We build injection moulding presses of 600 to 1,700 t and want to deliver each with a take-out robot that lifts the mouldings from the open mould and lays them down beside the press. One model must serve the whole range, and the order goes out by tender.

1. Volume: 200 robots a year, at a works cost of no more than €12,000 each.
2. Travel: 2,510 mm sideways, 1,415 mm along the press and 1,700 mm vertically.
3. Load: gripper and moulding weigh 20 kg together, with their centre up to 100 mm in front of the gripper's mounting face. Mouldings leave the mould upright and are laid flat.
4. Pace: take-out within 5 s at a 1,500 mm dip; the full cycle within 15 s, with 2,000 mm of sideways travel and an 800 mm lay-down dip. Positions repeat within 0.2 mm.
5. Room, with the arm up and drawn back: 3,900 mm across the press, 2,400 mm along it and 2,100 mm above the mounting face. Nothing may then reach more than 550 mm from the bolt pattern's centre line toward the moving platen, because moulds leave by crane.
6. Mass: 650 kg at most.
7. Mounting: on top of the fixed platen, on ten M20 bolts. They stand in two rows of five across the press, 260 mm apart, at 150 mm pitch.
8. Grippers: existing ones fasten with four M8 screws at 44 x 68 mm and centre with a 50 mm spigot of their own. They need four vacuum and two compressed-air circuits, each on a 6 mm tube.
9. Supplies: 220 V single phase, 20 A; air at 0.5 to 0.6 MPa. The press has two 16-pin round plugs, one for signals and one for safety contacts.
10. Safety: stop functions to ISO 13849-1, performance level d. An emergency stop must not let the arm sink or the air grippers open.
11. Duty: three shifts in a hall at up to 40 °C, with plastic dust and oil mist. No grease may reach the mouldings.

# The design

**What the travel and the load ask for**

The worst case has the arm at the far end of the sideways travel, fully out and fully down, with 20 kg on it. I estimate 47 kg for the carriage, 110 kg for the crosswise beam with its head, 23 kg for the arm's first stage and 14 kg for the second with the wrist. With the load, 214 kg moves sideways and 167 kg crosswise.

Fully out, the arm hangs 1.82 m from the middle of the traverse beam. The arm and load (57 kg) give 1.0 kN m there. The crosswise beam, with its centre taken at 1 m, gives 1.1 kN m. This 2.1 kN m twists the traverse beam and loads both sets of guides.

**Keeping the mould open to the crane**

A fixed crosswise beam with the arm running along it would always reach 1.8 m over the mould, against the 550 mm allowed. Instead, the whole beam slides through the carriage like a ram. Drawn back, the tool face stands 464 mm from the centre line and the tail points the other way.

The ram rides on two size 25 rails in four flanged blocks, 271 mm apart lengthwise. Fully out, 2.1 kN m over 271 mm puts about 4 kN on each block. The six size 30 blocks under the carriage, on rails 184 mm apart, carry a similar load: 2.1 kN m / 0.184 m / 3 = 3.8 kN.

**A beam that resists twist**

The traverse beam is a steel box of 250 x 150 x 10 mm. It is free for 1.4 m beyond its saddle when the carriage is at the far end. Its torsion constant is about 5.9 x 10⁷ mm⁴, so it twists 0.0006 rad, or 1.1 mm at the arm, and sags a further 0.3 mm. Both repeat, so they are taught out. An open section with the same wall would twist over 200 times as much. A 16 mm wall would add about 107 kg and break the mass limit.

A welded plate pedestal carries the beam. An iron casting would need a pattern for only 200 a year. The carriage and beam pull about 7 kN m over the edge of the foot, which loads the furthest M20 bolts with about 3 kN each. The ram, fully out, adds up to 1.5 kN to those on one side.

Flat bars are welded to the beam, which is stress-relieved. They are then milled from 8 to 5 mm, leaving shoulders for rails and rack. This gives straight seats without milling the whole box.

**Racks for the two horizontal axes**

A belt for the sideways axis would be over 2.5 m long, with a stiffness that changes along the travel. Hardened, ground racks of module 2 avoid that.

- **Traverse:** a 1,000 W motor, 9:1 reducer and 30-tooth pinion give 907 N rated and 1.05 m/s. Accelerating 214 kg at 3 m/s² takes 642 N.
- **Crosswise:** 750 W, 5:1 and 20 teeth give 567 N and 1.26 m/s. Accelerating 167 kg at 3 m/s² takes 501 N.

The traverse drive stands on a plate that lifts out with its pinion. Wide screw holes let both drives shift to set the mesh. The pinions are turned and hobbed from C45.

**1,700 mm of dip under a 2,100 mm ceiling**

A single-stage arm must still fill its upper guide block when fully down. Its top would therefore park about 2.67 m above the mounting face. Two stages of 850 mm each bring the highest point to 1,906 mm.

A second motor on the first stage would add moving mass and cables. Instead, a toothed belt runs round a pulley at each end of that stage. One run is clamped to the head and the other to stage two, which then moves twice as far. One motor drives both stages, which also serves the price.

Belts need no grease above the mouldings, and the arm's guide blocks carry their own oil cartridges.

Seen from the main belt, stage two and its load count double for weight and fourfold for inertia:

- **Holding:** (23 + 2 x 34) x 9.81 = 893 N.
- **Lifting at 5 m/s² at the gripper:** 398 N more, 1,291 N in all.
- **Available:** 1,000 W through 15:1 and a 32-tooth pulley gives 1,113 N rated and three times that at peak.
- **Brake:** 4 N m x 15 / 0.0407 m = 1,470 N, enough to hold the arm.

A 32 mm air cylinder at 0.4 MPa takes a further 275 N off the motor.

Both stages are 6063-T6 extrusions, sawn to length. Aluminium keeps the fourfold inertia down, and the dies form the belt grooves and tube space that would otherwise be milled. The rail seats, openings and holes are machined afterwards.

**Laying the moulding flat**

The mouldings need two positions, 90° apart. A servo wrist would add cost and mass at the worst place, so a 63 mm air cylinder turns the tool plate through a pair of links and a lever. The links stand upright at both ends, where the lever arm is 28 mm.

The load's centre lies 134 mm from the pivot. Holding it upright takes 26 N m, or 40 N m while the arm lifts at 5 m/s². At 0.5 MPa the full bore gives 3,117 mm² x 0.5 x 28 mm = 43.6 N m.

In mid-turn the links lean 17° and push the rod sideways with up to 570 N at 0.6 MPa. A bronze bush in the wrist housing takes this thrust off the cylinder's gland. The pivot runs in two flanged bronze bushes, where 2.1 kN from cylinder and load over 2 x 12 x 20 mm gives about 4.4 MPa. Housing, mount and tool plate are milled from aluminium, because 200 sets a year don't repay casting tools.

**Shapes that suit 200 a year**

Covers, trays and cabinet are laser-cut and folded sheet. The carriage and head plates are cut from 6061-T6 aluminium plate, with their block or riser seats milled. Motors, reducers, guides, racks, belts and cylinders come from catalogues. The two end caps are moulded in ABS with 3 mm walls and 1° draft, and are the only moulded parts made for this robot.

**Cables, air and stopping**

A cabinet 840 mm long at the end of the beam would make the robot 4.35 m long, so it hangs on the beam's back. It has a gasketed lid and filtered vents with a fan.

Nine lines run through the traverse chain to the carriage, and four continue through the crosswise chain into the crosswise beam. Nine tubes and a sensor lead go down the arm: two tubes for the wrist, seven for the gripper, one of them spare. Valves and ejectors sit in the hood, close to the arm.

On a stop, the drives brake for half a second. From full speed this takes about 2.5 m/s² crosswise, within that motor's rating. With neither drive nor brake, 893 N would then pull on 159 kg at the main belt, and the gripper could sink 56 mm in a tenth of a second. The vertical brake therefore falls in first, and two contactors in series open 0.2 s later, whether it has gripped or not. Bistable valves keep the grippers closed.

**Building and servicing it**

The pedestal and beam come first, then rails, rack and carriage. The crosswise beam is built on a bench and fed into its blocks. Head, main belt, stage one, doubling belt, stage two and wrist follow, then valves, covers and cabinet. Each cable chain goes in with its axis.

A stud at the foot of stage one tensions the main belt, and jack screws at its top tension the doubling belt. For three-shift work, a pump greases the six blocks on the traverse rails and both pinions through separate lines. The ram's rails pass over the mould, where such grease could drip off them, so its four blocks run on oil cartridges like the arm's. Its rack still needs grease. A gutter 8 mm wide, milled under the rack's teeth, reaches 3 mm beyond their tips. It holds 26 cm³ and is wiped out at every service.

**Check against the brief**

- **Volume and cost:** not costed. The works cost at 200 a year has to be worked out from suppliers' prices and shop hours before the tender. The welded pedestal, catalogue drives, single vertical motor and air-driven wrist serve the aim.
- **Travel:** met, at 2,510, 1,415 and 1,700 mm.
- **Load:** the drives and the wrist carry it by calculation at 0.5 MPa; the arm's guides and belts are to be tested with it. The wrist has only 9% in hand while lifting at 5 m/s², before friction. The controller therefore starts the loaded lift at no more than 1.5 m/s², which takes 30 N m and leaves 44%.
- **Pace:** to be tested. I calculate 4.1 s for take-out and 10.7 s for the cycle with that slower lift, allowing 0.5 s each to grip and release and two crosswise moves of 100 mm in the mould, but nothing for settling or for creeping near the ends of travel. The creeping speed has to be worked out so that both fit into the 0.9 s left for take-out.
- **Repeatability:** to be tested, including the arm's swing.
- **Room:** met without a gripper, at 3,512 x 2,124 x 1,906 mm, with 464 mm toward the moving platen. That leaves 86 mm for the gripper, so we must ask how deep yours are. For deeper ones the ram must draw back further.
- **Mass:** met, at 585 kg.
- **Mounting and grippers:** met, with the given bolt patterns, spigot recess and circuits, if your spigots are no longer than the recess's 2 mm. Their length is still to be asked, and longer ones need a deeper recess.
- **Supplies:** met for the air and for both press sockets. The rated 4.23 kVA draws 19.2 A, only 4% under the limit, so the current with all axes accelerating is to be tested. If it passes 20 A, the controller must stagger their starts.
- **Safety:** missed, as long as a broken belt can let the arm drop. With both belts whole, the brake can hold the arm, and the grippers stay closed. Whether the brake grips before the contactors open is to be tested. Performance level d is still to be validated for the whole circuit.
- **Duty:** heat, dust and wear are to be tested. So is grease, because the ram's greased rack passes over the mould with only the gutter under it.

These weak spots remain open:

- The arm's buffers aren't sized for full speed. Switches therefore limit the drive to creeping near the top and over the last 100 mm of dip. Should one fail, about 58 J hits a buffer, so either the buffers must grow or the slowing must be made fail-safe.
- The horizontal axes have no brakes, so in a total power failure they may coast to their buffers, or the arm may strike the mould. Both motors need spring-applied brakes, sized for the room in the mould.
- If the main belt breaks, the motor brake no longer holds the arm, and the balance cylinder carries only part of its weight. A spring-applied clamp on its rail must therefore hold stage one at every safety stop, and another stage two, in case the doubling belt breaks. Their force and mass have to be worked out.

The model that follows doesn't have these clamps, or the remedies for the first two points, yet. We will release it for building only with them in place.

design.py (build123d, millimetres) builds the pieces and their assembly, and ends with product, the parts list, where each made piece names the folder of its shop programs. Its other words: bodies: what moves as one, the first standing still; joins: how the copies of a body hold; joints: a tree, each at 0 in the pose drawn; stops: copies that meet at the end of a range; loops: pins that close a linkage; couples: gears, screws, belts and cables; cables: drawn only; order: each copy with the way it comes from, and how far; show: about six seconds of the product at work; stands: false if it is held, hung or bolted down; mounted: what a wall, door or bench holds; slings: cloth or cord fast to two bodies; yearly: how many are made in a year; spec: the ratings, loads, sizes and flows of such a product; drives: what moves each axis; tools: tool points with their payload; unit: two parts of one bought reducer or screw. Part 1 of 4:

FILE: design.py
"""Three-axis servo take-out robot for injection moulding presses: 2510 traverse, 1415 crosswise, 1700 telescopic arm, flip wrist."""

import contextlib
import functools
import math

from build123d import *

# x runs crosswise (the arm hangs at -x), y along the traverse beam (free end at -y).
# A piece that is used once has its origin at the datum of its link, the others have their own.

# ---- strokes
traverse_stroke = 2510
cross_in, cross_out = 115, 1300  # 1415 in all
stage_stroke = 850  # each of the two stages
flip = 90
overtravel = 1  # from the end of a range to its buffer

# ---- ball guides: rail width, height, hole pitch, screw, counterbore depth; block width, length, height over the rail's seat, hole grid, screw
GUIDE = {
    30: dict(w=28, h=23, pitch=80, screw=8, bore=12, block_w=60, block_l=98, top=42, grid=(40, 40), tap=8),
    25: dict(w=23, h=22, pitch=60, screw=6, bore=9, block_w=70, block_l=84, top=36, grid=(45, 57), tap=6),
    20: dict(w=20, h=15.5, pitch=60, screw=5, bore=8.5, block_w=42, block_l=69, top=28, grid=(32, 32), tap=5),
    15: dict(w=15, h=12.5, pitch=60, screw=4, bore=5.3, block_w=34, block_l=57, top=24, grid=(26, 26), tap=4),
}
guide_play = 0.05
block_flange, cartridge_l = 10, 12  # the blocks of ram and arm carry their own oil in a cartridge

# ---- pedestal
seat_stock = 3  # milled off the seats of a weldment, once it has been stress-relieved and pressed straight to 1
pad_w, pad_t = 35, 8  # flat bar
pad_h = pad_t - seat_stock
foot_w, foot_y, foot_t = 310, (-220, 440), 22
foot_relief, foot_window = (150, 1), (-30, 30, -60, 160)  # the foot bears along its two rows of bolts
anchor_d, anchor_gauge, anchor_pitch = 22, 260, 150  # M20 bolts into the press platen
anchors = [(s * anchor_gauge / 2, sum(foot_y) / 2 + k * anchor_pitch) for s in (-1, 1) for k in range(-2, 3)]
pedestal_w, pedestal_t = 170, 8
beam_z = 352
saddle_w, saddle_y, saddle_t, saddle_land, saddle_seat = 240, (-1065, 265), 15, 140, 2
saddle_windows = [(-55, 55, a, b) for a, b in ((-865, -560), (-475, -165), (-80, 190))]
saddle_top = beam_z - pad_h + saddle_seat
side_top = saddle_top - saddle_t
side_outline = [(438, foot_t), (260, side_top), (-714, side_top), (-714, 286, 4), (-810, 286, 4), (-810, side_top),
                (-1062, side_top), (-998, 233, 70), (-280, 112, 45), (-218, foot_t)]
leg_webs, middle_web, nose_web = (-125, 230), (-520, 165), (-905, 225)  # y of both leg webs; of the others y, and the height of the lower edge
saddle_gauge, saddle_pitch, saddle_middle = 200, 205, -405
saddle_bolts = [(s * saddle_gauge / 2, saddle_middle + saddle_pitch * k) for s in (-1, 1) for k in range(-3, 4)]
duct_holes = [(-590, 262), (-850, 262)]
air_unit_y = -268
air_unit_holes = [(air_unit_y - 32, 192), (air_unit_y + 32, 192)]

# ---- traverse beam
beam_w, beam_h, beam_wall, beam_r = 250, 150, 10, 18
overall_l, beyond_travel = 3512, 501
cap_l, cap_lap, cap_wall, cap_play, cap_draft, cap_slope = 165, 40, 3, 1, 1, 12
seam_far, seam_near = beyond_travel - cap_l, beyond_travel - overall_l + cap_l
cap_screw_x, cap_screw_in, cap_field, cap_recess = 60, 22, 164, 5
beam_top = beam_z + beam_h
deck = beam_top + pad_h  # the seats of rails and rack
traverse_gauge, traverse_rail_y, traverse_rail_l = 184, -2794, 3040
traverse_blocks_y = (-75, 45, 165)
stop_x, stop_w, stop_l, stop_h, stop_base, stop_slope, stop_cheek, stop_buffer_z = 30, 76, 50, 75, 32, 16, 12, 57
stop_holes, traverse_buffer = [(-13, -29), (13, -29)], (36, 36)  # 125 J at full speed squeeze the buffer by 15, of 20 that are free
flag_w, flag_t, flag_gap = 14, 6, 1  # so high that the switches don't see the beam under them
end_flag, zone_flag, outside_from = (60, 40, 2), (1240, 300, 5), 1300  # length, pitch and number of screws; from this traverse on the arm is outside the press

# ---- racks and pinions
module, pinion_w, hub_l, backlash = 2, 25, 12, 0.1
traverse_pinion, cross_pinion = (30, 36), (20, 34)  # teeth, hub
tooth_pitch, traverse_r, cross_r = math.pi * module, module * traverse_pinion[0] / 2, module * cross_pinion[0] / 2
traverse_rack, cross_rack = dict(size=24, teeth=420, screw=6, hole_y=-14), dict(size=20, teeth=260, screw=5, hole_y=-11)
rack_hole_teeth, rack_pads = 20, 3

# ---- servo motors (80 flange, 70 spigot, 19 shaft) and planetary reducers (90 flange, 20 shaft)
motor_w, motor_flange, motor_l, brake_l, motor_bolt_circle, motor_shaft = 80, 10, 147, 38, 90, (19, 35)
spigot_d, reducer_w, reducer_l, reducer_grid = 70, 90, 96, 70
shaft_d, shaft_l, collar_l, key_w, key_top, keyway_top = 20, 55, 21, 6, 12.5, 12.8
plug_x, power_plug, encoder_plug = 56, (-15, 38), (3, 100)  # where the leads leave a motor: y, z

# ---- carriage: origin under the middle of its plate
carriage_z, carriage_t = deck + GUIDE[30]["top"], 20
carriage_front, carriage_back, carriage_side, cover_x = -241, 205, 200, -176
striker_y, striker_w = -246, 40
pump_ear, tray_ear = (250, -160), (280, 99)  # x of the tip, y of the inner edge
traverse_motor, cross_motor, cross_motor_z = (-40, -168), (115, -123), 116
drive_plate, drive_plate_t, drive_plate_grid, pinion_way = (150, 96), 10, (124, 60), 74  # the traverse drive lifts out on this plate, pinion and all
motor_post, motor_plate_t = ((70, 160), (-215, -170)), 15
post_holes = [(x, y) for x in (84, 146) for y in (-204, -181)]
cross_blocks_x, cross_gauge, block_seat = (-111, 160), 84, 3
bar_x, bar_y, bar_w, bar_h = (-129, 100), -94, 28, 30
bar_holes = [(x, bar_y) for x in (-92, -20, 30)]
cover_t, cover_z, cover_back, cover_r = 2, (4, 162), -98, 10
cover_screws, cover_side_screw, cover_screw_z, cover_notch = (-138, 178), -125, 11, 84
cover_arrows, cover_arrow_z = [-91 + 40 * k for k in range(7)], 89
switch_x, switch_y, switch_holder_x = (-43, -21), -252, (-53, 9)
switch_holder_holes = [(-9, 6), (2, 6)]
limit_switches_x, zone_switch_x, switch_face = (-50, 92), 2, 8  # under the crosswise beam: one switch for each end, and one for the mould's zone
junction_at, pump_at, pump_shelf = (-135, -185), (290, -200), 57
junction_holes, lead_holes, grease_holes = [(0, -30), (0, 30)], [(-18, 62), (-18, -62), (-140, -132)], [(140, -161)]
pump_holes = [(dx, dy) for dx in (-30, 60) for dy in (-24, 24)]
outlets_x, outlet_z = [-44 + 9.5 * k for k in range(8)], 22  # of the distributor: one for each traverse block and each pinion
pump_ear_holes, tray_ear_holes = [(215, 10), (240, 10)], [(215, 10), (265, 10)]

# ---- cable chains, 100 x 35 and 100 x 50, and their trays
chain_w, chain_h, chain_r, chain_wall, chain_pitch, chain_screws = 100, 35, 90, 1.5, 55, (20, 30)  # screws: from the end, off the middle
arm_chain_h, arm_chain_r = 50, 75
chain_drop = 14
traverse_chain = dict(x=200, top=carriage_z - chain_drop, bend=-1523, fixed=-1380, moving=-200)  # one link is spare for the buffer's stroke
tray_z = traverse_chain["top"] - 2 * chain_r - chain_h
tray_y, tray_t, tray_h, tray_brackets_y, tray_bracket_t = (-2830, -900), 2, 32, (-1000, -1850, -2700), 4
tray_bracket_z = (392, 420)
cross_chain = dict(y=152, bottom=carriage_z - 35, bend=1158, fixed=300, moving=850)
cross_tray_end, cross_tray_t = 1170, 3
duct_x, duct_y, duct_z, duct_t = 285, (-895, -530), (222, 290), 3

# ---- crosswise beam: origin under its sole, over the middle of the traverse beam
ram_z = carriage_z + carriage_t - block_seat + GUIDE[25]["top"]
ram_x, ram_w, ram_h, ram_wall, ram_r = (-303, 1545), 150, 129, 5, 8
sole_t, sole_y, rack_seat = 9, (-110, 60), 1.5
gutter_x, gutter_y, gutter_z = (-96, 1541), (-108, -100), (2, 4)  # under the rack's teeth: z of its floor and of its lip, which passes 1 under the pinion
sole_windows = [(a, b, -22, 22) for a, b in ((-40, 230), (260, 500), (810, 1030), (1060, 1270))]
tail_angle, tail_top = 36, 1447
end_plate_w, end_plate_t, end_plate_z, shelf_z, shelf_x = 170, 12, 2, 163, -213
cross_rail_x, cross_rail_l = ram_x[0], 1840
ram_window, ram_inlet, ram_outlet, ram_hole_d = (-210, 95), (700, 95), (195, 35), 34
buffer_z, cross_buffer = -16, (30, 70)  # 140 J at full speed squeeze either buffer by 26, of 35 that are free
tail_bracket_x, tail_bracket_holes = (1471, 1521), [(1497, -89), (1512, -89)]
cross_flag_x, cross_flag_l, limit_flags_x, limit_flag_l = 655, 250, (-140, 1367), 130  # the limit flags mark the last 90 at each end, in which the drive may only creep
cross_flag_gap, cross_flag_screw = 3, (30, -13)  # its screws: from the ends, off the middle
chain_angle_holes = [(cross_chain["moving"] + 15, 55), (cross_chain["moving"] + 45, 55)]
hood_x, hood_top, hood_r, hood_t, hood_nose = (-315, 365), 408, 190, 1.5, (63, 19)
hood_window, hood_motor_window, band_nose = (-212, 288), (-175, 300), 10
hood_screws = {"-Y": [(-98, 141), (300, 141)], "+Y": [(90, 141), (300, 141)]}
hood_arrows = [(-49, 259, 45), (54, 315, 28), (54, 201, 28)]  # tip and length
hood_notch, line_z = (66, 198), 170  # the hood lifts off over the tubes, which leave it at the back
valve_tray_x, valve_tray_t = (-195, 350), 2
valves_at, ejectors_at, tank_at, regulator_at, io_board_at = (-110, -25), (10, -25), (112, 0), (195, -35), (287, 0)
standoff_d, standoff_l, board_t = 4.2, 10, 1.6
io_board, io_board_holes = (100, 110), [(x, y) for x in (-45, 45) for y in (-50, 50)]
io_plugs = {"controller": (-13, 44), "wrist switches": (17, 44), "arm switches": (32, 44), "valves": (-20, -44), "ejectors": (12, -44)}
guard_holes = [(-292, -75), (-226, -75)]

# ---- arm head: origin on the face of its plate, 26 above the axis of the drive pulley
head_x, head_z, head_t = -335, ram_z + 246, 20
head_bottom, head_top, head_half, head_landing = -248, 131, 72, 116
head_bolts = [(y, z) for y in (-47, 47) for z in (-218, -148)]
head_dowels, dowel_l, dowel_seat = [(-55, -183), (55, -183)], 16, 7  # they hold the arm plumb
lift_gauge, riser_t, riser_z, lift_blocks_z = 96, 35, (-215, 128), (-176, 89)
riser_w, riser_seat, riser_lip = 46, 1, 1.5
riser_screws_z, bridge_z, bridge_t = (-40, 25), -101, 10
drive_teeth, drive_pitch, drive_at, belt_w, belt_t, drive_tooth = 32, 8, (108, -26), 30, 2.6, (5, 3.4)  # HTD 8M: its back, and a tooth's width and height
drive_r = drive_teeth * drive_pitch / (2 * math.pi) - 0.69
idler_d, idler_w, idler_x, idler_off = 100, 34, 32, 61  # the least diameter for the back of this belt
axle_d, spacer_t, end_play = 12, 2, 0.1
idlers_z = (drive_at[1] - idler_off, drive_at[1] + idler_off)
belt_x = idler_x - idler_d / 2  # the back of the main belt
axle_bar_w, axle_bar_t, axle_bar_end, axle_bar_screw = 26, 12, 26, 18
idler_notch, bar_notch, notch_end = (20, 105), (36, 130), -250  # room for the lower idler and its bars in the crosswise beam: half width, floor
reducer_plate_y, reducer_plate_screws = (36, 51), (-62, -10, 70)
balance_at, balance_d, balance_z, balance_rod = (-29, -93), 38, (-250, 725), 12
bracket_t, bracket_holes = 12, [(-18, -58), (-18, -36)]
arm_chain_y, arm_chain_fixed, arm_chain_bend, arm_chain_moving = 123, 660, 499, 1500
arm_switch_at = (2, -232)  # it sees the lower belt clamp, 2 away, when the arm is up
down_switch_x = -16  # on top of the far riser it sees the upper belt clamp, 2 away, over the last 50 down, in which the drive may only creep

# ---- stage one: origin at its lower end, between the runs of the doubling belt
one_x, one_z, one_l = -428, head_z - 270, 1273
one_back = head_x - riser_t - GUIDE[20]["top"] - one_x
one_front, one_w, groove_w, web_t, rail_stock = -48, 120, 39, 20, 1.5
arm_rail_z, arm_rail_l, tele_gauge = 7, 1260, 54
end_holes = [(x, y) for x in (-39, 21) for y in (-28, 28)]
end_w, foot_plate_t, top_plate_w, top_plate_t, arm_reach, foot_nose = 72, 20, 84, 16, 116, -80
return_teeth, return_pitch, return_w, loop_w, loop_t, return_tooth = 28, 5, 26, 20, 1.7, (3, 2.1)  # HTD 5M
return_r = return_teeth * return_pitch / (2 * math.pi) - 0.57
lug_half, lug_h, lug_axle, lug_gap = 15, 23, 11, 3  # jack screws raise the lugs, and so tension the doubling belt
lug_screws, lug_jacks = [(10.5, 5), (-10.5, -5)], [(10.5, -5), (-10.5, 5)]
return_z = (-foot_plate_t / 2, one_l + top_plate_t + lug_gap + lug_axle)
arm_buffer_x, up_buffer, down_buffer = 100, (30, 21), (30, 36)  # a switch slows the arm before either; the long one has 20 free
clamp_w, clamp_h, clamp_head, clamp_t, clamp_slope, clamp_plate_t = 46, 78, 12, (-10, 6), 35, 8
clamp_holes, clamp_teeth, clamp_stud_x = [(y, z) for y in (-18.5, 18.5) for z in (22, 44, 66)], range(17, clamp_h, drive_pitch), -2  # eight teeth; the stud lies on the line of the cords
tension_gap, tension_stud, pinch, belt_channel, loop_channel = 8, 50, 0.2, belt_w + 1, loop_w + 1
jaw_w, jaw_h, jaw_plate_t, jaw_teeth = 36, 50, 6, range(-20, 21, return_pitch)
jaw_holes, jaw_bolts = [[(s * y, z) for s in (-1, 1) for z in (-17, 17)] for y in (14.5, 7)]
jaw_access = head_z + bridge_z - one_z  # a key reaches the screws of the head's jaw through the web here
splice_h, splice_t = 100, 8
splice_teeth = [(k + 0.5) * return_pitch for k in range(-10, 10)]  # ten for each end of the doubling belt
splice_holes, splice_bolts = [(y, s * z) for y in (-14.5, 14.5) for s in (-1, 1) for z in (12, 37)], [(y, z) for y in (-7, 7) for z in (-24, 24)]

# ---- stage two: origin at its lower end, 4 in front of the axis of the wrist cylinder
two_x, two_z, two_l = -521, one_z - 138, 1387
two_w, two_wall, two_front, two_rear, two_lip = 100, 4, -39, (5, 11), 33
slide_t, slide_z, tele_blocks_z, jaw_z = 10, 1020, (1085.5, 1355), 1185
slide_screws = [(y, z) for y in (-36, 36) for z in (1035, 1138, 1225, 1302)]
cheek_x, cheek_z, cheek_t, two_seam = (-10, 37), (1044, 1127), 3, (4, 0.5)
cheek_holes = [(x, z) for x in (-3, 16) for z in (1054, 1117)]
two_cap_t, two_cap_holes = 8, [(16, -27), (16, 27)]
mount_holes, mount_z, slide_fit, tube_way_x = [(x, 22) for x in (-25, -1, 23)], (-35, 42), 0.3, -26
chain_plate_y, chain_plate_z, chain_plate_holes = (24, 200), (990, 1238), [(36, 1055), (36, 1180)]
tube_slot, tie_hole = (-30, 0, 1138, 1196), (-1, 343)

# ---- wrist: origin on its pivot
pivot_x, pivot_z = -24, -236  # from stage two
crank, link_l, link_t, lever_t, link_pin_d, pivot_d = 28, 40, 5, 12, 8, 12
cylinder_x, wrist_rear = pivot_x + crank, 42  # the link stands upright at both ends of the flip
wrist_w, cylinder_w, cylinder_l, cylinder_grid, wrist_slot = 72, 75, 102, 60, 34
eye_z = link_l - crank
eye_l, eye_d, eye_flat, eye_stud, eye_relief, eye_nut, rod_d = 14, 18, 12, 20, 3, 5, 20
housing_top = mount_z[0] - cylinder_l - pivot_z
bush_d, bush_l, bush_flange, wrist_play = 16, 20, (22, 2), 0.05  # the ears are pushed against a feeler on the flanges before their screws are tightened
rod_bush_d, housing_roof = 25, 15  # a bush in the roof takes the link's side thrust off the cylinder's gland
plate_x, plate_t, plate_w, plate_h, ear_t, ear_r = -20, 14, 100, 128, 10, 19
ear_y = (wrist_w + wrist_play) / 2 + bush_flange[1]
tool_holes, tool_recess = [(y, z) for y in (-22, 22) for z in (-34, 34)], (50, 2)
wrist_face, wrist_stop_y, wrist_stops = -9, 26.5, (56, 45)
fitting_z, fitting_x, fitting_y = [-152 + 22.5 * k for k in range(7)], wrist_rear + 8, -46
tube_bar_z, tube_bar_holes = (-175, -3), [(-31, -166), (-41, -28)]

# ---- control cabinet, on the back of the beam: origin in the middle of its back
cabinet_at, cabinet_l, cabinet_h, cabinet_d, cabinet_t = (beam_w / 2, -100, 355), 840, 270, 208, 2
cabinet_bolts = [(y, z) for y in (-360, 390) for z in (35, 100)]
panel_x, panel_t, panel_rail_w, panel_screws_z = 8, 4, 30, (-65, 68)
lid_screws, lid_lap, lid_play, gasket_w, gasket_t = (-300, 300), 5, 0.3, 10, 3  # the play leaves room for the powder coat
lid_half = cabinet_h / 2 + lid_play + cabinet_t
UNITS = {  # on the panel: y, z, width, height, depth
    "Drive controller": (-140, 0, 320, 190, 140), "Power supply": (55, 60, 55, 90, 105), "Safety controller": (120, 60, 66, 96, 115),
    "First contactor": (180, 60, 45, 80, 85), "Second contactor": (228, 60, 45, 80, 85),
    "Mains filter": (225, -70, 60, 70, 40), "Circuit breaker": (275, 60, 36, 82, 70), "Braking resistor": (335, 30, 30, 150, 40)}
relay_board_at, relay_board, relay_board_holes = (107, -67), (160, 106), [(x, y) for x in (-75, 75) for y in (-48, 48)]
relay_plugs = {"supply": (-60, 45), "safety inputs": (-25, 45), "safety outputs": (20, 45), "contactors": (52, 45), "brake": (-42, -16), "field": (-58, -32),
               "controller": (-45, -45), "press signals": (-1, -45), "press safety": (43, -45), "pendant": (58, -31), "stop": (62, -17)}
fan_at, gland_at, stop_button_at, main_switch_at = (70, 65), (150, -90), (150, -30), (160, 65)
SOCKETS = {"Press safety socket": ((60, -20), 30, 34), "Press signal socket": ((60, -85), 30, 34), "Pendant socket": ((105, -52), 22, 25)}  # place, hole, screw grid
entry_x, entry_z, entry_screws, fan_grid, filter_t = 75, -100, 58, 82.5, 10
earth_panel, earth_floor, earth_lid = (380, -100), (110, 330), (250, -90)
lanes = [-42 + 10.5 * k for k in range(9)]  # of the cables in a chain

CARRIAGE, RAM, HEAD = Pos(0, 0, carriage_z), Pos(0, 0, ram_z), Pos(head_x, 0, head_z)
ONE, TWO, CABINET = Pos(one_x, 0, one_z), Pos(two_x, 0, two_z), Pos(*cabinet_at)
WRIST = TWO * Pos(pivot_x, 0, pivot_z)

# ---- metric screws: pitch, clearance hole, counterbore, head diameter, key
METRIC = {3: (0.5, 3.4, 6.5, 5.5, 2.5), 4: (0.7, 4.5, 8, 7, 3), 5: (0.8, 5.5, 10, 8.5, 4), 6: (1, 6.6, 11, 10, 5), 8: (1.25, 9, 15, 13, 6), 10: (1.5, 11, 18, 16, 8)}
CLINCH = {3: (4.2, 6.3, 1.5), 4: (5.4, 7.9, 2)}  # self-clinching nuts: hole, body, height
WAY = {"+X": (1, 0, 0), "-X": (-1, 0, 0), "+Y": (0, 1, 0), "-Y": (0, -1, 0), "+Z": (0, 0, 1), "-Z": (0, 0, -1)}
CUT, HOLES, SKETCHES = Mode.SUBTRACT, [], []


# ======== sketch and feature helpers
def aim(at, z, x=None):
    """A place at a point, with its z (and x) along named axes."""
    return Plane(at, x_dir=WAY[x or ("+Y" if "X" in z else "+X")], z_dir=WAY[z]).location


def on(side, level, points):
    """Places on the face that looks to that side; each point gives the other two coordinates."""
    k = "XYZ".index(side[1])
    return [aim((*p[:k], level, *p[k:]), side) for p in points]


def grid(centre, a, b=None):
    return [(centre[0] + i * a / 2, centre[1] + j * (a if b is None else b) / 2) for i in (-1, 1) for j in (-1, 1)]


def outline(corners):
    """A face through (u, v) corners; a third number rounds that corner."""
    points, ends = [Vector(*c[:2]) for c in corners], []
    for k, (p, c) in enumerate(zip(points, corners)):
        if len(c) == 2 or not c[2]:
            ends.append([p])
            continue
        a, b = (points[k - 1] - p).normalized(), (points[(k + 1) % len(points)] - p).normalized()
        half = math.acos(a.dot(b)) / 2
        ends.append([p + a * c[2] / math.tan(half), p + (a + b).normalized() * (c[2] / math.sin(half) - c[2]), p + b * c[2] / math.tan(half)])
    edges = [Edge.make_three_point_arc(*e) for e in ends if len(e) == 3]
    edges += [Edge.make_line(a[-1], b[0]) for a, b in zip(ends, ends[1:] + ends[:1]) if (a[-1] - b[0]).length > 1e-6]
    face = Face(Wire.combine(edges)[0])
    return face if face.normal_at().Z > 0 else -face


def box2(u0, u1, v0, v1, r=0):
    return outline([(u0, v0, r), (u1, v0, r), (u1, v1, r), (u0, v1, r)])


def disc(u, v, d):
    return Face(Wire.make_circle(d / 2, Plane((u, v, 0))))


def arrow(u, v, length):
    """A chevron vent with its tip at (u, v); it opens toward the sign of length."""
    return outline([(u, v), (u + length, v - 0.9 * length), (u + 0.5 * length, v), (u + length, v + 0.9 * length)])


def strip(line, t, r):
    """The section of a sheet of thickness t that lies to the left of a line, bent at inside radius r (or a corner's third number)."""
    points, near, far = [Vector(*p[:2]) for p in line], [], []
    for k, p in enumerate(points):
        a = (p - points[k - 1] if k else points[1] - p).normalized()
        b = (points[k + 1] - p).normalized() if k < len(points) - 1 else a
        turn, inside = a.cross(b).Z, line[k][2] if len(line[k]) > 2 else r
        q = p + Vector(-a.Y - b.Y, a.X + b.X) * (t / (1 + a.dot(b)))
        near.append((p.X, p.Y, 0 if abs(turn) < 1e-6 else inside + t * (turn > 0)))
        far.append((q.X, q.Y, 0 if abs(turn) < 1e-6 else inside + t * (turn < 0)))
    return outline(near + far[::-1])


def along(axis, start, end, *faces, mode=Mode.ADD):
    """Extrudes sketches along an axis, from start to end; their (u, v) are the other two coordinates."""
    plane = {"X": Plane.YZ.offset(start), "Y": Plane.XZ.offset(-start), "Z": Plane.XY.offset(start)}[axis]
    sketch = [plane * f for face in faces for f in face.faces()]
    extrude(Sketch(sketch), end - start, dir=WAY["+" + axis], mode=mode)
    SKETCHES.extend(sketch)


def turned(profile, at=Location(), mode=Mode.ADD):
    """Revolves (diameter, z) corners about the z of a place."""
    add(at * Solid.revolve(Plane.XZ * outline([(d / 2, z) for d, z in profile]), 360, Axis.Z), mode=mode)


def rod(d, z0, z1, at=Location(), mode=Mode.ADD):
    turned([(0, z0), (d, z0), (d, z1), (0, z1)], at, mode)


def piece(build):
    """Builds a piece once, and keeps its sketches and its table of holes with it for the machines."""
    @functools.cache
    @functools.wraps(build)
    def built(*sizes):
        HOLES.clear()
        SKETCHES.clear()
        shape = build(*sizes)
        shape.holes, shape.sketches = list(HOLES), list(SKETCHES)
        return shape
    return built


def holes(spots, steps, **kind):
    """Stepped holes into a face: (diameter, depth) corners from the mouth down."""
    cutter = Solid.revolve(Plane.XZ * outline([(0, 0), *((d / 2, -z) for d, z in steps), *([(0, -steps[-1][1])] if steps[-1][0] else [])]), 360, Axis.Z)
    add([spot * cutter for spot in spots], mode=CUT)
    HOLES.extend(dict(at=spot.position, way=-spot.z_axis.direction, **kind) for spot in spots)


def drilled(spots, d, depth):
    holes(spots, [(d, 0), (d, depth)], d=d, depth=depth, through=True)


def cleared(spots, m, depth):
    drilled(spots, METRIC[m][1], depth)


def counterbored(spots, m, depth, sunk=None):
    d, wide, sunk = METRIC[m][1], METRIC[m][2], sunk or m + 1
    holes(spots, [(wide, 0), (wide, sunk), (d, sunk), (d, depth)], d=d, depth=depth, through=True, counterbore=(wide, sunk))


def countersunk(spots, m, depth):
    d, wide = METRIC[m][1], math.ceil(22.4 * m) / 10
    holes(spots, [(wide, 0), (d, (wide - d) / 2), (d, depth)], d=d, depth=depth, through=True, countersink=wide)


def tapped(spots, m, depth, through=False, pitch=None):
    pitch = pitch or METRIC[m][0]
    core, deep = round(m - pitch + 0.001, 1), depth + math.ceil(2 * pitch)
    steps = [(m, 0), (m, depth)] + ([] if through else [(core, depth), (core, deep), (0, deep + 0.3 * core)])
    holes(spots, steps, d=core, depth=depth if through else deep, through=through, tap=m, pitch=pitch, tap_depth=depth)


def stud(m, length, at=Location(), pitch=None):
    """An outside thread that runs from a place toward its -z."""
    rod(m, -length, 0, at)
    HOLES.append(dict(at=at.position, way=-at.z_axis.direction, tap=m, pitch=pitch or METRIC[m][0], tap_depth=length, male=True))


def tooth_grooves(x, way, heights, tooth, half):
    """Round-bottomed grooves for a belt's teeth, right across a face that lies at x; they run into it that way."""
    w, floor = tooth[0] / 2, x + way * tooth[1]
    along("Y", -half, half, *[outline([(x - way, z - w), (floor, z - w, w), (floor, z + w, w), (x - way, z + w)]) for z in heights], mode=CUT)


def hexagon(flats):
    return outline([(flats / math.sqrt(3) * math.cos(k * math.pi / 3), flats / math.sqrt(3) * math.sin(k * math.pi / 3)) for k in range(6)])


def reamed(spots, d, depth, through=True):
    """H7, with a lead-in."""
    deep = depth if through else depth + 0.5
    blind = [] if through else [(d - 0.2, depth), (d - 0.2, deep), (0, deep + 0.3 * d)]
    holes(spots, [(d + 1, 0), (d, 0.5), (d, depth), *blind], d=d - 0.2, depth=deep, through=through, ream=d, ream_depth=depth, countersink=d + 1)


def rail_holes(size, length):
    pitch = GUIDE[size]["pitch"]
    count = int((length - 30) // pitch) + 1
    return [(length - (count - 1) * pitch) / 2 + k * pitch for k in range(count)]


def rack_length(rack):
    return rack["teeth"] * tooth_pitch


def rack_spots(rack):
    return on("+Z", rack["size"], [(k * tooth_pitch, rack["hole_y"]) for k in range(rack_hole_teeth // 2, rack["teeth"], rack_hole_teeth)])


def chain_spots(end, way):
    """The two screws of a chain's end link, along and across the chain."""
    return [(end + way * chain_screws[0], side * chain_screws[1]) for side in (-1, 1)]


# places that two pieces share
TRAVERSE_RAILS = [aim((s * traverse_gauge / 2, traverse_rail_y, deck), "+Z", "+Y") for s in (-1, 1)]
CROSS_RAILS = [aim((cross_rail_x, s * cross_gauge / 2, 0), "-Z") for s in (-1, 1)]
LIFT_RAILS = [aim((one_back, s * lift_gauge / 2, arm_rail_z), "+X", "+Z") for s in (-1, 1)]
TELE_RAILS = [aim((one_front, s * tele_gauge / 2, arm_rail_z), "-X", "+Z") for s in (-1, 1)]
TRAVERSE_RACK = aim((traverse_motor[0] + traverse_r, traverse_motor[1] + 6 * tooth_pitch - rack_length(traverse_rack), deck), "+Z", "+Y")
CROSS_RACK = aim((cross_motor[0] + 227 * tooth_pitch, cross_motor[1] + cross_r, sole_t - rack_seat), "+Z", "-X")
rack_pad_l = rack_length(traverse_rack) / rack_pads
PADS = {  # length, the free edge and the shoulder from the row of holes, pitch and number of holes, screw
    "Rail pad": (traverse_rail_l / 2, -15, GUIDE[30]["w"] / 2, GUIDE[30]["pitch"], 19, GUIDE[30]["screw"]),
    "Rack pad": (rack_pad_l, traverse_rack["hole_y"] - module, traverse_rack["size"] - module + traverse_rack["hole_y"], rack_hole_teeth * tooth_pitch, 7, traverse_rack["screw"]),
    "Saddle pad": (1300, -10, None, saddle_pitch, 7, 10)}
STOPS = [Pos(stop_x, striker_y - traverse_stroke - overtravel - traverse_buffer[1], beam_top),
         Pos(stop_x, carriage_back + overtravel + traverse_buffer[1], beam_top) * Rot(0, 0, 180)]
# The end flags mark the last 50 at each end, in which the drive may only creep. The zone flag, on the other track, tells home from the far end, and the press from outside it.
END_FLAGS = [Pos(switch_x[1] - 3, y, beam_top) for y in (switch_y - 20, switch_y - traverse_stroke + 20)]
ZONE_FLAG = Pos(switch_x[0], switch_y - outside_from - zone_flag[0] / 2, beam_top)
CROSS_SWITCHES = [Pos(x, switch_face) for x in limit_switches_x] + [Pos(zone_switch_x, -switch_face) * Rot(0, 0, 180)]
DOWN_SWITCH = Pos(down_switch_x, -riser_w / 2, riser_z[1])
CROSS_FLAG, LIMIT_FLAGS = Pos(cross_flag_x, 0, -seat_stock), [Pos(x, 0, -seat_stock) * Rot(0, 0, 180) for x in limit_flags_x]
CAPS = [aim((0, seam_near, beam_z + beam_h / 2), "-Y"), aim((0, seam_far, beam_z + beam_h / 2), "+Y", "-X")]
TRAY_BRACKETS = [Pos(beam_w / 2, y, tray_z - tray_t) for y in tray_brackets_y]
tray_screws_x = [traverse_chain["x"] - 30, traverse_chain["x"] + 30]
traverse_block_holes = [p for s in (-1, 1) for y in traverse_blocks_y for p in grid((s * traverse_gauge / 2, y), *GUIDE[30]["grid"])]
cross_block_holes = [p for s in (-1, 1) for x in cross_blocks_x for p in grid((x, s * cross_gauge / 2), *GUIDE[25]["grid"])]
lift_block_holes = [p for z in lift_blocks_z for p in grid((0, z), *GUIDE[20]["grid"])]
tele_block_holes = [p for s in (-1, 1) for z in tele_blocks_z for p in grid((s * tele_gauge / 2, z), *GUIDE[15]["grid"])]
moving_end_holes = [(traverse_chain["x"] + v, u) for u, v in chain_spots(traverse_chain["moving"], -1)]
arm_chain_holes = [(arm_chain_y + v, u - head_z) for u, v in chain_spots(arm_chain_fixed, -1)]
block_switch_holes = [(-5, 26), (5, 26)]
hood_units = {"Valve manifold": (valves_at, [(-63, 0), (63, 0)]), "Vacuum generator": (ejectors_at, [(-38, 0), (38, 0)]),
              "Air reservoir": (tank_at, grid((0, 0), 84)), "Balance regulator": (regulator_at, [(0, -26), (0, 26)])}
hood_unit_holes = [(at[0] + u, at[1] + v) for at, spots in hood_units.values() for u, v in spots]
balance_rod_at = (head_x + balance_at[0] - one_x, balance_at[1])
clamp_x = head_x + belt_x - one_x
tension_at = (clamp_x + clamp_stud_x, 0)
GROMMETS = on("-Y", -ram_w / 2, [ram_window]) + on("+Y", ram_w / 2, [ram_window, ram_inlet]) + on("+Z", ram_h, [ram_outlet])
TRAY_NUTS = [spot for side, s in (("+Y", 1), ("-Y", -1)) for spot in on(side, s * (ram_w / 2 - hood_t), [(x, z - ram_h) for x, z in hood_screws[side]])]
panel_screws = [(y, z) for y, _ in cabinet_bolts[::2] for z in panel_screws_z]
LID_NUTS = [spot for side, s in (("+Z", 1), ("-Z", -1)) for spot in on(side, s * cabinet_h / 2, [(cabinet_d - 10, y) for y in lid_screws])]
SOCKET_NUTS = on("+Y", cabinet_l / 2, [p for at, _, pitch in SOCKETS.values() for p in grid(at, pitch)])
ENTRY_NUTS, OUTLET_NUTS = on("-Y", -cabinet_l / 2, [(entry_x + s * entry_screws, entry_z) for s in (-1, 1)]), on("-Y", -cabinet_l / 2, grid(fan_at, fan_grid))


def flag_spots(flag, level):
    _, pitch, count = flag
    return on("+Z", level, [(0, (k - (count - 1) / 2) * pitch) for k in range(count)])


def cross_flag_spots(length, level):
    return on("-Z", level, [(s * (length / 2 - cross_flag_screw[0]), cross_flag_screw[1]) for s in (-1, 1)])


def unit_holes(name):
    y, z, _, h, _ = UNITS[name]
    return [(y, z - h / 2 - 8), (y, z + h / 2 + 8)]


def guide_spots(size, length, level):
    return on("+Z", level, [(x, 0) for x in rail_holes(size, length)])


def cap_spots(level):
    return [spot for side, s in (("+Y", 1), ("-Y", -1)) for spot in on(side, s * level, [(-cap_screw_x, cap_screw_in), (cap_screw_x, cap_screw_in)])]


# ======== pedestal and traverse beam
@piece
def make_foot():
    half, (y0, y1) = foot_w / 2, foot_y
    with BuildPart() as foot:
        along("Z", 0, foot_t, box2(-half, half, y0, y1, r=10))
        along("Z", 0, foot_t, box2(*foot_window, 20), mode=CUT)
        along("Z", 0, foot_relief[1], box2(-foot_relief[0] / 2, foot_relief[0] / 2, y0 - 10, y1 + 10), mode=CUT)
        drilled(on("+Z", foot_t, anchors), anchor_d, foot_t)
    return foot.part


@piece
def make_pedestal_side():
    with BuildPart() as side:
        along("X", 0, pedestal_t, outline(side_outline))
        tapped(on("+X", pedestal_t, duct_holes + air_unit_holes), 6, pedestal_t, through=True)
    return side.part


@piece
def make_web(bottom):
    half, height = pedestal_w / 2 - pedestal_t, side_top - bottom
    with BuildPart() as web:
        along("Y", 0, pedestal_t, box2(-half, half, -height, 0))
    return web.part


def make_leg_web():
    return make_web(foot_t)


def make_middle_web():
    return make_web(middle_web[1])


def make_nose_web():
    return make_web(nose_web[1])


@piece
def make_saddle_plate():
    half, (y0, y1) = saddle_w / 2, saddle_y
    with BuildPart() as saddle:
        along("Z", -saddle_t, 0, box2(-half, half, y0, y1, r=8))
        along("Z", -saddle_t, 0, *[box2(*window, 20) for window in saddle_windows], mode=CUT)  # for the torch
        along("Z", -saddle_seat, 0, *[box2(s * saddle_land / 2, s * (half + 3), y0 - 10, y1 + 10) for s in (-1, 1)], mode=CUT)  # the seats of the beam
        cleared(on("+Z", -saddle_seat, saddle_bolts), 10, saddle_t - saddle_seat)
    return saddle.part


@piece
def make_traverse_beam():
    y0, y1, half = seam_near - cap_lap, seam_far + cap_lap, beam_w / 2
    with BuildPart() as beam:
        along("Y", y0, y1, box2(-half, half, beam_z, beam_top, beam_r))
        along("Y", y0, y1, box2(beam_wall - half, half - beam_wall, beam_z + beam_wall, beam_top - beam_wall, beam_r - beam_wall), mode=CUT)
        tapped([rail * s for rail in TRAVERSE_RAILS for s in guide_spots(30, traverse_rail_l, -pad_h)], GUIDE[30]["screw"], beam_wall, through=True)
        tapped([TRAVERSE_RACK * s * Pos(0, 0, -traverse_rack["size"] - pad_h) for s in rack_spots(traverse_rack)], traverse_rack["screw"], beam_wall, through=True)
        tapped([stop * s for stop in STOPS for s in on("+Z", 0, stop_holes)] + on("-Z", beam_z, saddle_bolts), 10, beam_wall, through=True)
        tapped([at * s for at in END_FLAGS for s in flag_spots(end_flag, 0)] + [ZONE_FLAG * s for s in flag_spots(zone_flag, 0)], 3, beam_wall, through=True)
        tapped([cap * s for cap in CAPS for s in cap_spots(beam_h / 2)], 5, beam_wall, through=True)
        back = [(y, z) for y in tray_brackets_y for z in tray_bracket_z] + [(cabinet_at[1] + y, cabinet_at[2] + z) for y, z in cabinet_bolts]
        tapped(on("+X", half, back), 8, beam_wall, through=True)
    return beam.part


@piece
def make_pad(length, edge, shoulder, pitch, count, screw):
    """Flat bar, stitch-welded to the beam; its seat is milled afterwards, and leaves a shoulder that rail or rack is pushed against"""
    with BuildPart() as pad:
        along("Z", -pad_h, seat_stock, box2(-length / 2, length / 2, edge, edge + pad_w))
        along("Z", 0, seat_stock, box2(-length / 2 - 10, length / 2 + 10, edge - 2, shoulder or edge + pad_w + 2), mode=CUT)
        cleared(on("+Z", 0, [((k - (count - 1) / 2) * pitch, 0) for k in range(count)]), screw, pad_h)
    return pad.part


def make_rail_pad():
    return make_pad(*PADS["Rail pad"])


def make_rack_pad():
    return make_pad(*PADS["Rack pad"])


def make_saddle_pad():
    return make_pad(*PADS["Saddle pad"])


def cap_body(wall):
    """The end cap as a solid, less a wall: drafted sides and an end face that leans out at the top."""
    grow, lean = cap_play + cap_wall - wall, math.tan(math.radians(cap_draft)) * (cap_l + 20)
    mouth, nose = [Pos(0, 0, z) * box2(-beam_w / 2 - g, beam_w / 2 + g, -beam_h / 2 - g, beam_h / 2 + g, beam_r + g - cap_play) for z, g in ((0, grow), (cap_l + 20, grow - lean))]
    body = Solid.make_loft([mouth.outer_wire(), nose.outer_wire()], ruled=True).split(Plane(cap_face() * Pos(0, 0, -wall)), keep=Keep.BOTTOM)
    body = body.fillet(beam_r - 1 - wall, body.faces().sort_by(Axis.Z)[-1].edges())
    half, floor = cap_field / 2 + wall * math.tan(math.radians(22.5)), -cap_recess - wall
    return body - cap_face() * Solid.extrude(Plane.XZ.offset(beam_h) * outline([(-half, floor), (half, floor), (half + 30, floor + 30), (-half - 30, floor + 30)]), (0, 2 * beam_h, 0))


def cap_face():
    return Pos(0, 0, cap_l - 13) * Rot(cap_slope, 0, 0)


def cap_marks():
    """Five grooves above and below the name field of the end face."""
    marks = [box2(x - 3, x + 3, a, b, 2) for x in range(-62, 63, 31) for a, b in ((31, 62), (-62, -44))] + [box2(-72, 72, -13, 26, 5)]
    return [cap_face() * Solid.extrude(Pos(0, 0, -cap_recess - 1.2) * mark, (0, 0, 3)) for mark in marks]


def cap_pads():
    """Flat pads inside, on which the screws draw the cap to the beam"""
    return [Solid.make_box(16, cap_play + 1, cap_lap, Plane((x - 8, y, 0))) for x in (-cap_screw_x, cap_screw_x) for y in (beam_h / 2, -beam_h / 2 - cap_play - 1)]


cap_skin = beam_h / 2 + cap_play + cap_wall - math.tan(math.radians(cap_draft)) * cap_screw_in


@piece
def make_end_cap():
    with BuildPart() as cap:
        add(cap_body(0))
        add([cap_body(cap_wall), *cap_marks()], mode=CUT)
        add(cap_pads())
        cleared(cap_spots(cap_skin + 0.1), 5, 2 * cap_wall)
    return cap.part


@piece
def make_stop_block():
    with BuildPart() as stop:
        along("X", -stop_w / 2, stop_w / 2, outline([(0, 0), (0, stop_h), (stop_slope - stop_l, stop_h), (-stop_l, stop_base), (-stop_l, 0)]))
        along("Z", stop_base, stop_h, box2(stop_cheek - stop_w / 2, stop_w / 2 - stop_cheek, -stop_l - 20, -18, 9), mode=CUT)
        counterbored(on("+Z", stop_base, stop_holes), 10, stop_base, 12)
        tapped(on("+Y", 0, [(0, stop_buffer_z)]), 8, 18, through=True)
    return stop.part


@piece
def make_flag(flag):
    with BuildPart() as steel:
        along("Z", 0, flag_t, box2(-flag_w / 2, flag_w / 2, -flag[0] / 2, flag[0] / 2, 2))
        countersunk(flag_spots(flag, flag_t), 3, flag_t)
    return steel.part


def make_switch_flag():
    return make_flag(end_flag)


def make_zone_flag():
    return make_flag(zone_flag)


@piece
def make_tray_bracket():
    t, rise = tray_bracket_t, [z - tray_z + tray_t for z in tray_bracket_z]
    with BuildPart() as bracket:
        along("Y", -25, 25, strip([(0, rise[1] + 15), (0, -t), (130, -t)], t, t))
        cleared(on("+X", t, [(0, z) for z in rise]), 8, t)
        tapped(on("+Z", 0, [(x - beam_w / 2, 0) for x in tray_screws_x]), 3, t, through=True)
    return bracket.part


@piece
def make_traverse_tray():
    half = chain_w / 2 + 6
    with BuildPart() as tray:
        along("Y", *tray_y, strip([(-half, tray_h), (-half, -tray_t), (half, -tray_t), (half, tray_h)], tray_t, tray_t))
        countersunk(on("+Z", 0, [(x - traverse_chain["x"], y) for x in tray_screws_x for y in tray_brackets_y]), 3, tray_t)
        cleared(on("-Z", -tray_t, [(v, u) for u, v in chain_spots(traverse_chain["fixed"], -1)]), 5, tray_t)
    return tray.part


@piece
def make_cable_duct():
    width, height = duct_x - pedestal_w / 2, duct_z[1] - duct_z[0]
    with BuildPart() as duct:
        along("Y", *duct_y, strip([(0, height), (0, 0), (width, 0), (width, height)], duct_t, duct_t))
        cleared(on("+X", duct_t, [(y, z - duct_z[0]) for y, z in duct_holes]), 6, duct_t)
        drilled(on("+X", width, [(y, z - duct_z[0]) for y, z in duct_holes]), 12, duct_t)  # for the key
    return duct.part


# ======== control cabinet
@piece
def make_cabinet():
    t, l, h, d = cabinet_t, cabinet_l / 2, cabinet_h / 2, cabinet_d
    with BuildPart() as box:
        along("Y", t - l, l - t, strip([(d, h), (0, h), (0, -h), (d, -h)], t, t))
        cleared(on("+X", t, cabinet_bolts), 8, t)
        drilled(LID_NUTS, CLINCH[4][0], t)
        drilled(on("-Z", -h, [earth_floor]), 4, t)
    return box.part


def end_wall(y):
    """An end of the cabinet, with its slots for the air; it is welded to the channel all round."""
    t, h, (x, z) = cabinet_t, cabinet_h / 2, fan_at
    along("Y", y, y + t, outline([(0, -h, 2 * t), (cabinet_d, -h), (cabinet_d, h), (0, h, 2 * t)]))
    along("Y", y, y + t, *[box2(x - 32, x + 32, z + v - 4, z + v + 4, 3) for v in range(-33, 34, 11)], mode=CUT)


@piece
def make_socket_wall():
    t, l = cabinet_t, cabinet_l / 2
    with BuildPart() as wall:
        end_wall(l - t)
        for spots, size in (*[([at], d) for at, d, _ in SOCKETS.values()], ([gland_at], 20.4), ([stop_button_at, main_switch_at], 22.4), (grid(fan_at, fan_grid), 4.5)):
            drilled(on("+Y", l, spots), size, t)
        drilled(SOCKET_NUTS, CLINCH[3][0], t)
    return wall.part


@piece
def make_entry_wall():
    t, l = cabinet_t, cabinet_l / 2
    with BuildPart() as wall:
        end_wall(-l)
        along("Y", -l, t - l, box2(entry_x - 50, entry_x + 50, entry_z - 10, entry_z + 10, 3), mode=CUT)
        drilled(ENTRY_NUTS + OUTLET_NUTS, CLINCH[4][0], t)
    return wall.part


@piece
def make_panel_rail():
    with BuildPart() as rail:
        along("X", cabinet_t, panel_x, box2(-panel_rail_w / 2, panel_rail_w / 2, -85, 115))
        cleared(on("+X", panel_x, [(0, z) for _, z in cabinet_bolts[:2]]), 8, panel_x - cabinet_t)
        tapped(on("+X", panel_x, [(0, z) for z in panel_screws_z]), 5, panel_x - cabinet_t, through=True)
    return rail.part


@piece
def make_cabinet_lid():
    t, l, h, d = cabinet_t, cabinet_l / 2 + lid_lap, lid_half, cabinet_d + 2 * cabinet_t
    with BuildPart() as lid:
        along("Y", -l, l, strip([(d - 26, -h), (d, -h), (d, h), (d - 26, h)], t, t))
        for side, s in (("+Z", 1), ("-Z", -1)):
            cleared(on(side, s * h, [(cabinet_d - 10, y) for y in lid_screws]), 4, t)
        drilled(on("+X", d, [earth_lid]), 4, t)
    return lid.part


@piece
def make_cabinet_panel():
    face = panel_x + panel_t
    with BuildPart() as panel:
        along("X", panel_x, face, box2(-380, 405, -122, 122, 5))
        cleared(on("+X", face, cabinet_bolts), 8, panel_t)
        cleared(on("+X", face, panel_screws), 5, panel_t)
        tapped(on("+X", face, [p for name in UNITS for p in unit_holes(name)]), 4, panel_t, through=True)
        drilled(on("+X", face, [earth_panel]), 4, panel_t)
        drilled(on("+X", face, [(relay_board_at[0] + u, relay_board_at[1] + v) for u, v in relay_board_holes]), standoff_d, panel_t)
    return panel.part


@piece
def make_sleeve(bore, outside, length):
    with BuildPart() as sleeve:
        turned([(bore, 0), (outside, 0), (outside, length), (bore, length)])
    return sleeve.part


@piece
def make_board(size, spots):
    with BuildPart() as board:
        along("Z", 0, board_t, box2(-size[0] / 2, size[0] / 2, -size[1] / 2, size[1] / 2))
        drilled(on("+Z", board_t, spots), 3.2, board_t)
    return board.part


def make_relay_board():
    return make_board(relay_board, tuple(relay_board_holes))


def make_io_board():
    return make_board(io_board, tuple(io_board_holes))


# ======== carriage
@piece
def make_carriage_plate():
    t, front, back, side, tongue = carriage_t, carriage_front, carriage_back, carriage_side, striker_w / 2
    (x, y), (l, w), datum = traverse_motor, drive_plate, (cross_gauge + GUIDE[25]["block_w"]) / 2
    with BuildPart() as plate:
        along("Z", 0, t, outline([
            (cover_x, front, 5), (stop_x - tongue, front), (stop_x - tongue, striker_y, 1), (stop_x + tongue, striker_y, 1), (stop_x + tongue, front),
            (pump_ear[0], front, 3), (*pump_ear, 3), (158, pump_ear[1], 8), (158, -112, 8), (side, -112, 5), (side, tray_ear[1], 1),
            (*tray_ear, 3), (tray_ear[0], back, 3), (-125, back, 5), (-150, 100, 20), (-150, -70, 10), (cover_x, -80, 5)]))
        along("Z", t - drive_plate_t, t, box2(x - l / 2 - 1, x + l / 2 + 1, y - w / 2 - 1, y + w / 2 + 1, 9), mode=CUT)
        # both pairs of crosswise blocks are pushed against the near wall of their seats
        along("Z", t - block_seat, t, box2(cover_x, cross_blocks_x[0] + 46, -datum, datum + 1, 9), box2(cross_blocks_x[1] - 46, side + 20, -datum, datum + 1, 9), mode=CUT)
        along("Z", 0, t, disc(x, y, pinion_way), mode=CUT)
        drilled(on("+Z", t - drive_plate_t, grid(traverse_motor, reducer_grid)), 13, t - drive_plate_t)
        tapped(on("+Z", t - drive_plate_t, grid(traverse_motor, *drive_plate_grid)), 6, t - drive_plate_t, through=True)
        counterbored(on("+Z", t, traverse_block_holes), 8, t, 12)
        tapped(on("+Z", t - block_seat, cross_block_holes), 6, t - block_seat, through=True)
        tapped(on("+Z", t, post_holes + bar_holes), 8, t, through=True)
        tapped([at * spot for at in CROSS_SWITCHES for spot in on("+Z", t, block_switch_holes)], 3, 9)
        tapped(on("+Z", t, [(junction_at[0] + u, junction_at[1] + v) for u, v in junction_holes]), 4, 10)
        counterbored(on("+Z", t, moving_end_holes), 5, t)
        drilled(on("+Z", t, lead_holes), 12, t)
        drilled(on("+Z", t, grease_holes), 8, t)
        tapped(on("-Y", front, [(u, cover_screw_z) for u in cover_screws] + switch_holder_holes) + on("-X", cover_x, [(cover_side_screw, cover_screw_z)]), 4, 10)
        tapped(on("-Y", front, pump_ear_holes) + on("+Y", pump_ear[1], pump_ear_holes) + on("-Y", tray_ear[1], tray_ear_holes) + on("+Y", back, tray_ear_holes), 6, 11)
    return plate.part


@piece
def make_drive_plate():
    (l, w), t = drive_plate, drive_plate_t
    with BuildPart() as plate:
        along("Z", -t, 0, box2(-l / 2, l / 2, -w / 2, w / 2, 9))
        holes(on("+Z", 0, [(0, 0)]), [(spigot_d + 1, 0), (spigot_d, 0.5), (spigot_d, t)], bore=spigot_d, depth=t, through=True)
        cleared(on("+Z", 0, grid((0, 0), reducer_grid)), 6, t)
        drilled(on("+Z", 0, grid((0, 0), *drive_plate_grid)), 7, t)  # wide, to set the mesh
    return plate.part


@piece
def make_stop_bar():
    with BuildPart() as bar:
        along("X", *bar_x, box2(bar_y - bar_w / 2, bar_y + bar_w / 2, 0, bar_h))
        counterbored(on("+Z", bar_h, bar_holes), 8, bar_h, 13)
    return bar.part


@piece
def make_motor_post():
    height = cross_motor_z - motor_plate_t - carriage_t
    with BuildPart() as post:
        along("Z", 0, height, box2(*motor_post[0], *motor_post[1]))
        cleared(on("+Z", height, post_holes), 8, height)
    return post.part


@piece
def make_motor_plate():
    x, y = cross_motor
    with BuildPart() as plate:
        along("Z", -motor_plate_t, 0, box2(x - reducer_w / 2, x + reducer_w / 2, motor_post[1][0], y + reducer_w / 2, 4))
        holes(on("+Z", 0, [cross_motor]), [(spigot_d + 1, 0), (spigot_d, 0.5), (spigot_d, motor_plate_t)], bore=spigot_d, depth=motor_plate_t, through=True)
        counterbored(on("-Z", -motor_plate_t, grid(cross_motor, reducer_grid)), 6, motor_plate_t)
        drilled(on("+Z", 0, post_holes), 10, motor_plate_t)  # wide, to set the mesh
    return plate.part


def gear(teeth):
    """Involute teeth at 20 degrees, one of them on +x."""
    pitch_r = module * teeth / 2
    base_r, root_r, tip_r = pitch_r * math.cos(math.radians(20)), pitch_r - 1.25 * module, pitch_r + module
    involute = lambda r: math.tan(math.acos(base_r / r)) - math.acos(base_r / r)
    half = lambda r: (tooth_pitch / 2 - backlash) / (2 * pitch_r) + involute(pitch_r) - involute(max(r, base_r))
    at = lambda r, a: Vector(r * math.cos(a), r * math.sin(a))
    radii, step, edges = [base_r + (tip_r - base_r) * k / 4 for k in range(5)], 2 * math.pi / teeth, []
    for a in (k * step for k in range(teeth)):
        for s in (-1, 1):
            edges += [Edge.make_line(at(root_r, a + s * half(root_r)), at(base_r, a + s * half(base_r))), Edge.make_spline([at(r, a + s * half(r)) for r in radii])]
        edges += [Edge.make_three_point_arc(at(tip_r, a - half(tip_r)), at(tip_r, a), at(tip_r, a + half(tip_r))),
                  Edge.make_three_point_arc(at(root_r, a + half(root_r)), at(root_r, a + step / 2), at(root_r, a + step - half(root_r)))]
    return Face(Wire.combine(edges)[0])


@piece
def make_gear(teeth, hub_d):
    with BuildPart() as pinion:
        along("Z", -hub_l - pinion_w, -hub_l, gear(teeth))
        rod(hub_d, -hub_l, 0)
        turned([(0, 0), (shaft_d + 1, 0), (shaft_d, -0.5), (shaft_d, -hub_l - pinion_w), (0, -hub_l - pinion_w)], mode=CUT)
        along("Z", -hub_l - pinion_w, 0, box2(0, keyway_top, -key_w / 2, key_w / 2), mode=CUT)
        tapped(on("+X", hub_d / 2, [(0, -hub_l / 2)]), 5, hub_d / 2 - key_top, through=True)
    return pinion.part


def make_pinion():
    return make_gear(*traverse_pinion)


def make_cross_pinion():
    return make_gear(*cross_pinion)

@piece
def make_drive_cover():
    t, (z0, z1) = cover_t, cover_z
    x0, x1, y0 = cover_x - t, carriage_side + t, carriage_front - t
    shoulder, left, middle, right = z1 - cover_r - t - 1, switch_holder_x[0] - 2, switch_holder_x[1] + 2, stop_x + striker_w / 2 + 2
    with BuildPart() as cover:
        along("X", x0 + 2.5 * t, x1 - 2.5 * t, strip([(cover_back, z1), (y0, z1), (y0, z0)], t, cover_r))
        along("Z", z0, shoulder, strip([(x0, cover_back), (x0, y0), (x1, y0), (x1, cover_back)], t, t))
        for x in (x0, x1 - t):
            along("X", x, x + t, outline([(y0 + 3 * t, shoulder), (y0 + 3 * t, z1, 10), (cover_back, z1), (cover_back, shoulder)]))
            along("X", x, x + t, box2(bar_y - 20, cover_back, z0, cover_notch), mode=CUT)  # the crosswise buffers and rack pass here
        along("Y", y0, cover_back, box2(x1 - 3 * t, x1, z0, carriage_t + 2), mode=CUT)
        along("Z", z1 - t, z1, *[box2(x - 48, x + 64, y - 48, 0, 4) for x, y in (traverse_motor, cross_motor)], mode=CUT)
        along("Y", y0, y0 + t, *[arrow(x, cover_arrow_z, -15) for x in cover_arrows], mode=CUT)
        along("Y", y0, y0 + t, outline([(left, -5), (right, -5), (right, 30, 3), (middle, 30), (middle, 36, 3), (left, 36, 3)]), mode=CUT)  # switches and buffer
        cleared(on("-Y", y0, [(x, cover_screw_z) for x in cover_screws]) + on("-X", x0, [(cover_side_screw, cover_screw_z)]), 4, t)
    return cover.part


@piece
def make_switch_holder():
    y0 = switch_y - 11
    with BuildPart() as holder:
        along("X", *switch_holder_x, box2(y0, carriage_front, 0, 12))
        tapped(on("+Z", 12, [(x, switch_y) for x in switch_x]), 12, 12, through=True, pitch=1)
        counterbored(on("-Y", y0, switch_holder_holes), 4, carriage_front - y0)
    return holder.part


@piece
def make_pump_bracket():
    t, x0, x1 = 4, carriage_side + 6, pump_at[0] + 100
    y0, y1 = carriage_front - t, pump_ear[1] + t
    with BuildPart() as bracket:
        along("X", x0, x1, strip([(y1, 0), (y1, pump_shelf), (y0, pump_shelf), (y0, 0)], t, t))
        along("Y", y0, y1, outline([(pump_ear[0] + 10, 0), (x1, 0), (x1, 30), (pump_ear[0] + 70, 30)]), mode=CUT)
        cleared(on("-Y", y0, pump_ear_holes) + on("+Y", y1, pump_ear_holes), 6, t)
        cleared(on("+Z", pump_shelf, [(pump_at[0] + u, pump_at[1] + v) for u, v in pump_holes]), 5, t)
    return bracket.part


@piece
def make_chain_spacer(height):
    with BuildPart() as spacer:
        along("X", -45, 45, box2(-15, 15, 0, height))
        cleared(on("+Z", height, [(v, 0) for _, v in chain_spots(0, 0)]), 5, height)
    return spacer.part


def make_carriage_spacer():
    return make_chain_spacer(chain_drop)


arm_chain_back = two_x + two_front + 2 * arm_chain_r + arm_chain_h


def make_head_spacer():
    return make_chain_spacer(head_x - arm_chain_back)


@piece
def make_cross_tray():
    t, floor = cross_tray_t, cross_chain["bottom"] - carriage_z
    y0, y1 = tray_ear[1] - t, carriage_back + t
    with BuildPart() as tray:
        along("X", carriage_side + 3, cross_tray_end, strip([(y0, carriage_t), (y0, floor - t), (y1, floor - t), (y1, carriage_t)], t, t))
        along("Y", y0, y1, outline([(tray_ear[0], carriage_t), (tray_ear[0] + 40, floor + 26), (cross_tray_end, floor + 26), (cross_tray_end, carriage_t)]), mode=CUT)
        cleared(on("-Y", y0, tray_ear_holes) + on("+Y", y1, tray_ear_holes), 6, t)
        cleared(on("-Z", floor - t, [(u, cross_chain["y"] + v) for u, v in chain_spots(cross_chain["fixed"], 1)]), 5, t)
    return tray.part


# ======== crosswise beam
tail_foot = tail_top + (ram_h - sole_t) * math.tan(math.radians(tail_angle))


@piece
def make_cross_beam():
    half, w = ram_w / 2, ram_wall
    with BuildPart() as beam:
        along("X", ram_x[0], tail_foot, box2(-half, half, sole_t, ram_h, ram_r))
        along("X", ram_x[0], tail_foot, box2(w - half, half - w, sole_t + w, ram_h - w, ram_r - w), mode=CUT)
        along("Y", -half, half, outline([(tail_top, ram_h), (tail_foot, sole_t), (tail_foot, ram_h)]), mode=CUT)
        along("Z", ram_h - w, ram_h, box2(ram_x[0] - 20, notch_end, -idler_notch[0], idler_notch[0], 9), mode=CUT)
        drilled(GROMMETS, ram_hole_d, w)
        tapped(on("+Z", ram_h, hood_unit_holes) + on("+Y", half, chain_angle_holes), 5, w, through=True)
    return beam.part


@piece
def make_sole_plate():
    (x0, x1), (y0, y1), datum = (ram_x[0] - 10, ram_x[1] + 10), sole_y, (cross_gauge - GUIDE[25]["w"]) / 2
    rack_back = cross_motor[1] + cross_r + cross_rack["size"] - module
    with BuildPart() as sole:
        along("Z", -seat_stock, sole_t, box2(*ram_x, y0, y1))
        along("Z", -seat_stock, sole_t, *[box2(*window, 10) for window in sole_windows], mode=CUT)
        # The seats leave a shoulder for each rail and for the rack, and a land behind the tail bracket, which takes its blow
        along("Z", -seat_stock, 0, box2(x0, x1, datum, y1 + 2),
              outline([(x0, -datum), (x0, y0 - 10), (tail_bracket_x[1], y0 - 10), (tail_bracket_x[1], -y1), (x1, -y1), (x1, -datum)]), mode=CUT)
        along("Z", sole_t - rack_seat, sole_t, box2(x0, x1, y0 - 4, rack_back), mode=CUT)
        # the gutter keeps the rack's grease off the mouldings
        along("Z", gutter_z[1], sole_t, box2(gutter_x[0] - 2, x1, y0 - 10, gutter_y[1], 3), mode=CUT)
        along("Z", gutter_z[0], sole_t, box2(*gutter_x, *gutter_y, 3), mode=CUT)
        tapped([rail * s for rail in CROSS_RAILS for s in guide_spots(25, cross_rail_l, 0)], 6, sole_t, through=True)
        tapped(on("-Z", 0, tail_bracket_holes), 6, sole_t - rack_seat, through=True)
        tapped([CROSS_RACK * s * Pos(0, 0, -cross_rack["size"]) for s in rack_spots(cross_rack)], cross_rack["screw"], sole_t - rack_seat, through=True)
        flags = [CROSS_FLAG * s for s in cross_flag_spots(cross_flag_l, 0)] + [at * s for at in LIMIT_FLAGS for s in cross_flag_spots(limit_flag_l, 0)]
        tapped(flags, 4, sole_t + seat_stock, through=True)
    return sole.part


@piece
def make_tail_plate():
    length = math.floor((ram_h - sole_t) / math.cos(math.radians(tail_angle))) - 3
    with BuildPart() as tail:
        along("Z", 0, 3, box2(-length / 2, length / 2, 1.5 - ram_w / 2, ram_w / 2 - 1.5, 6))
    return tail.part
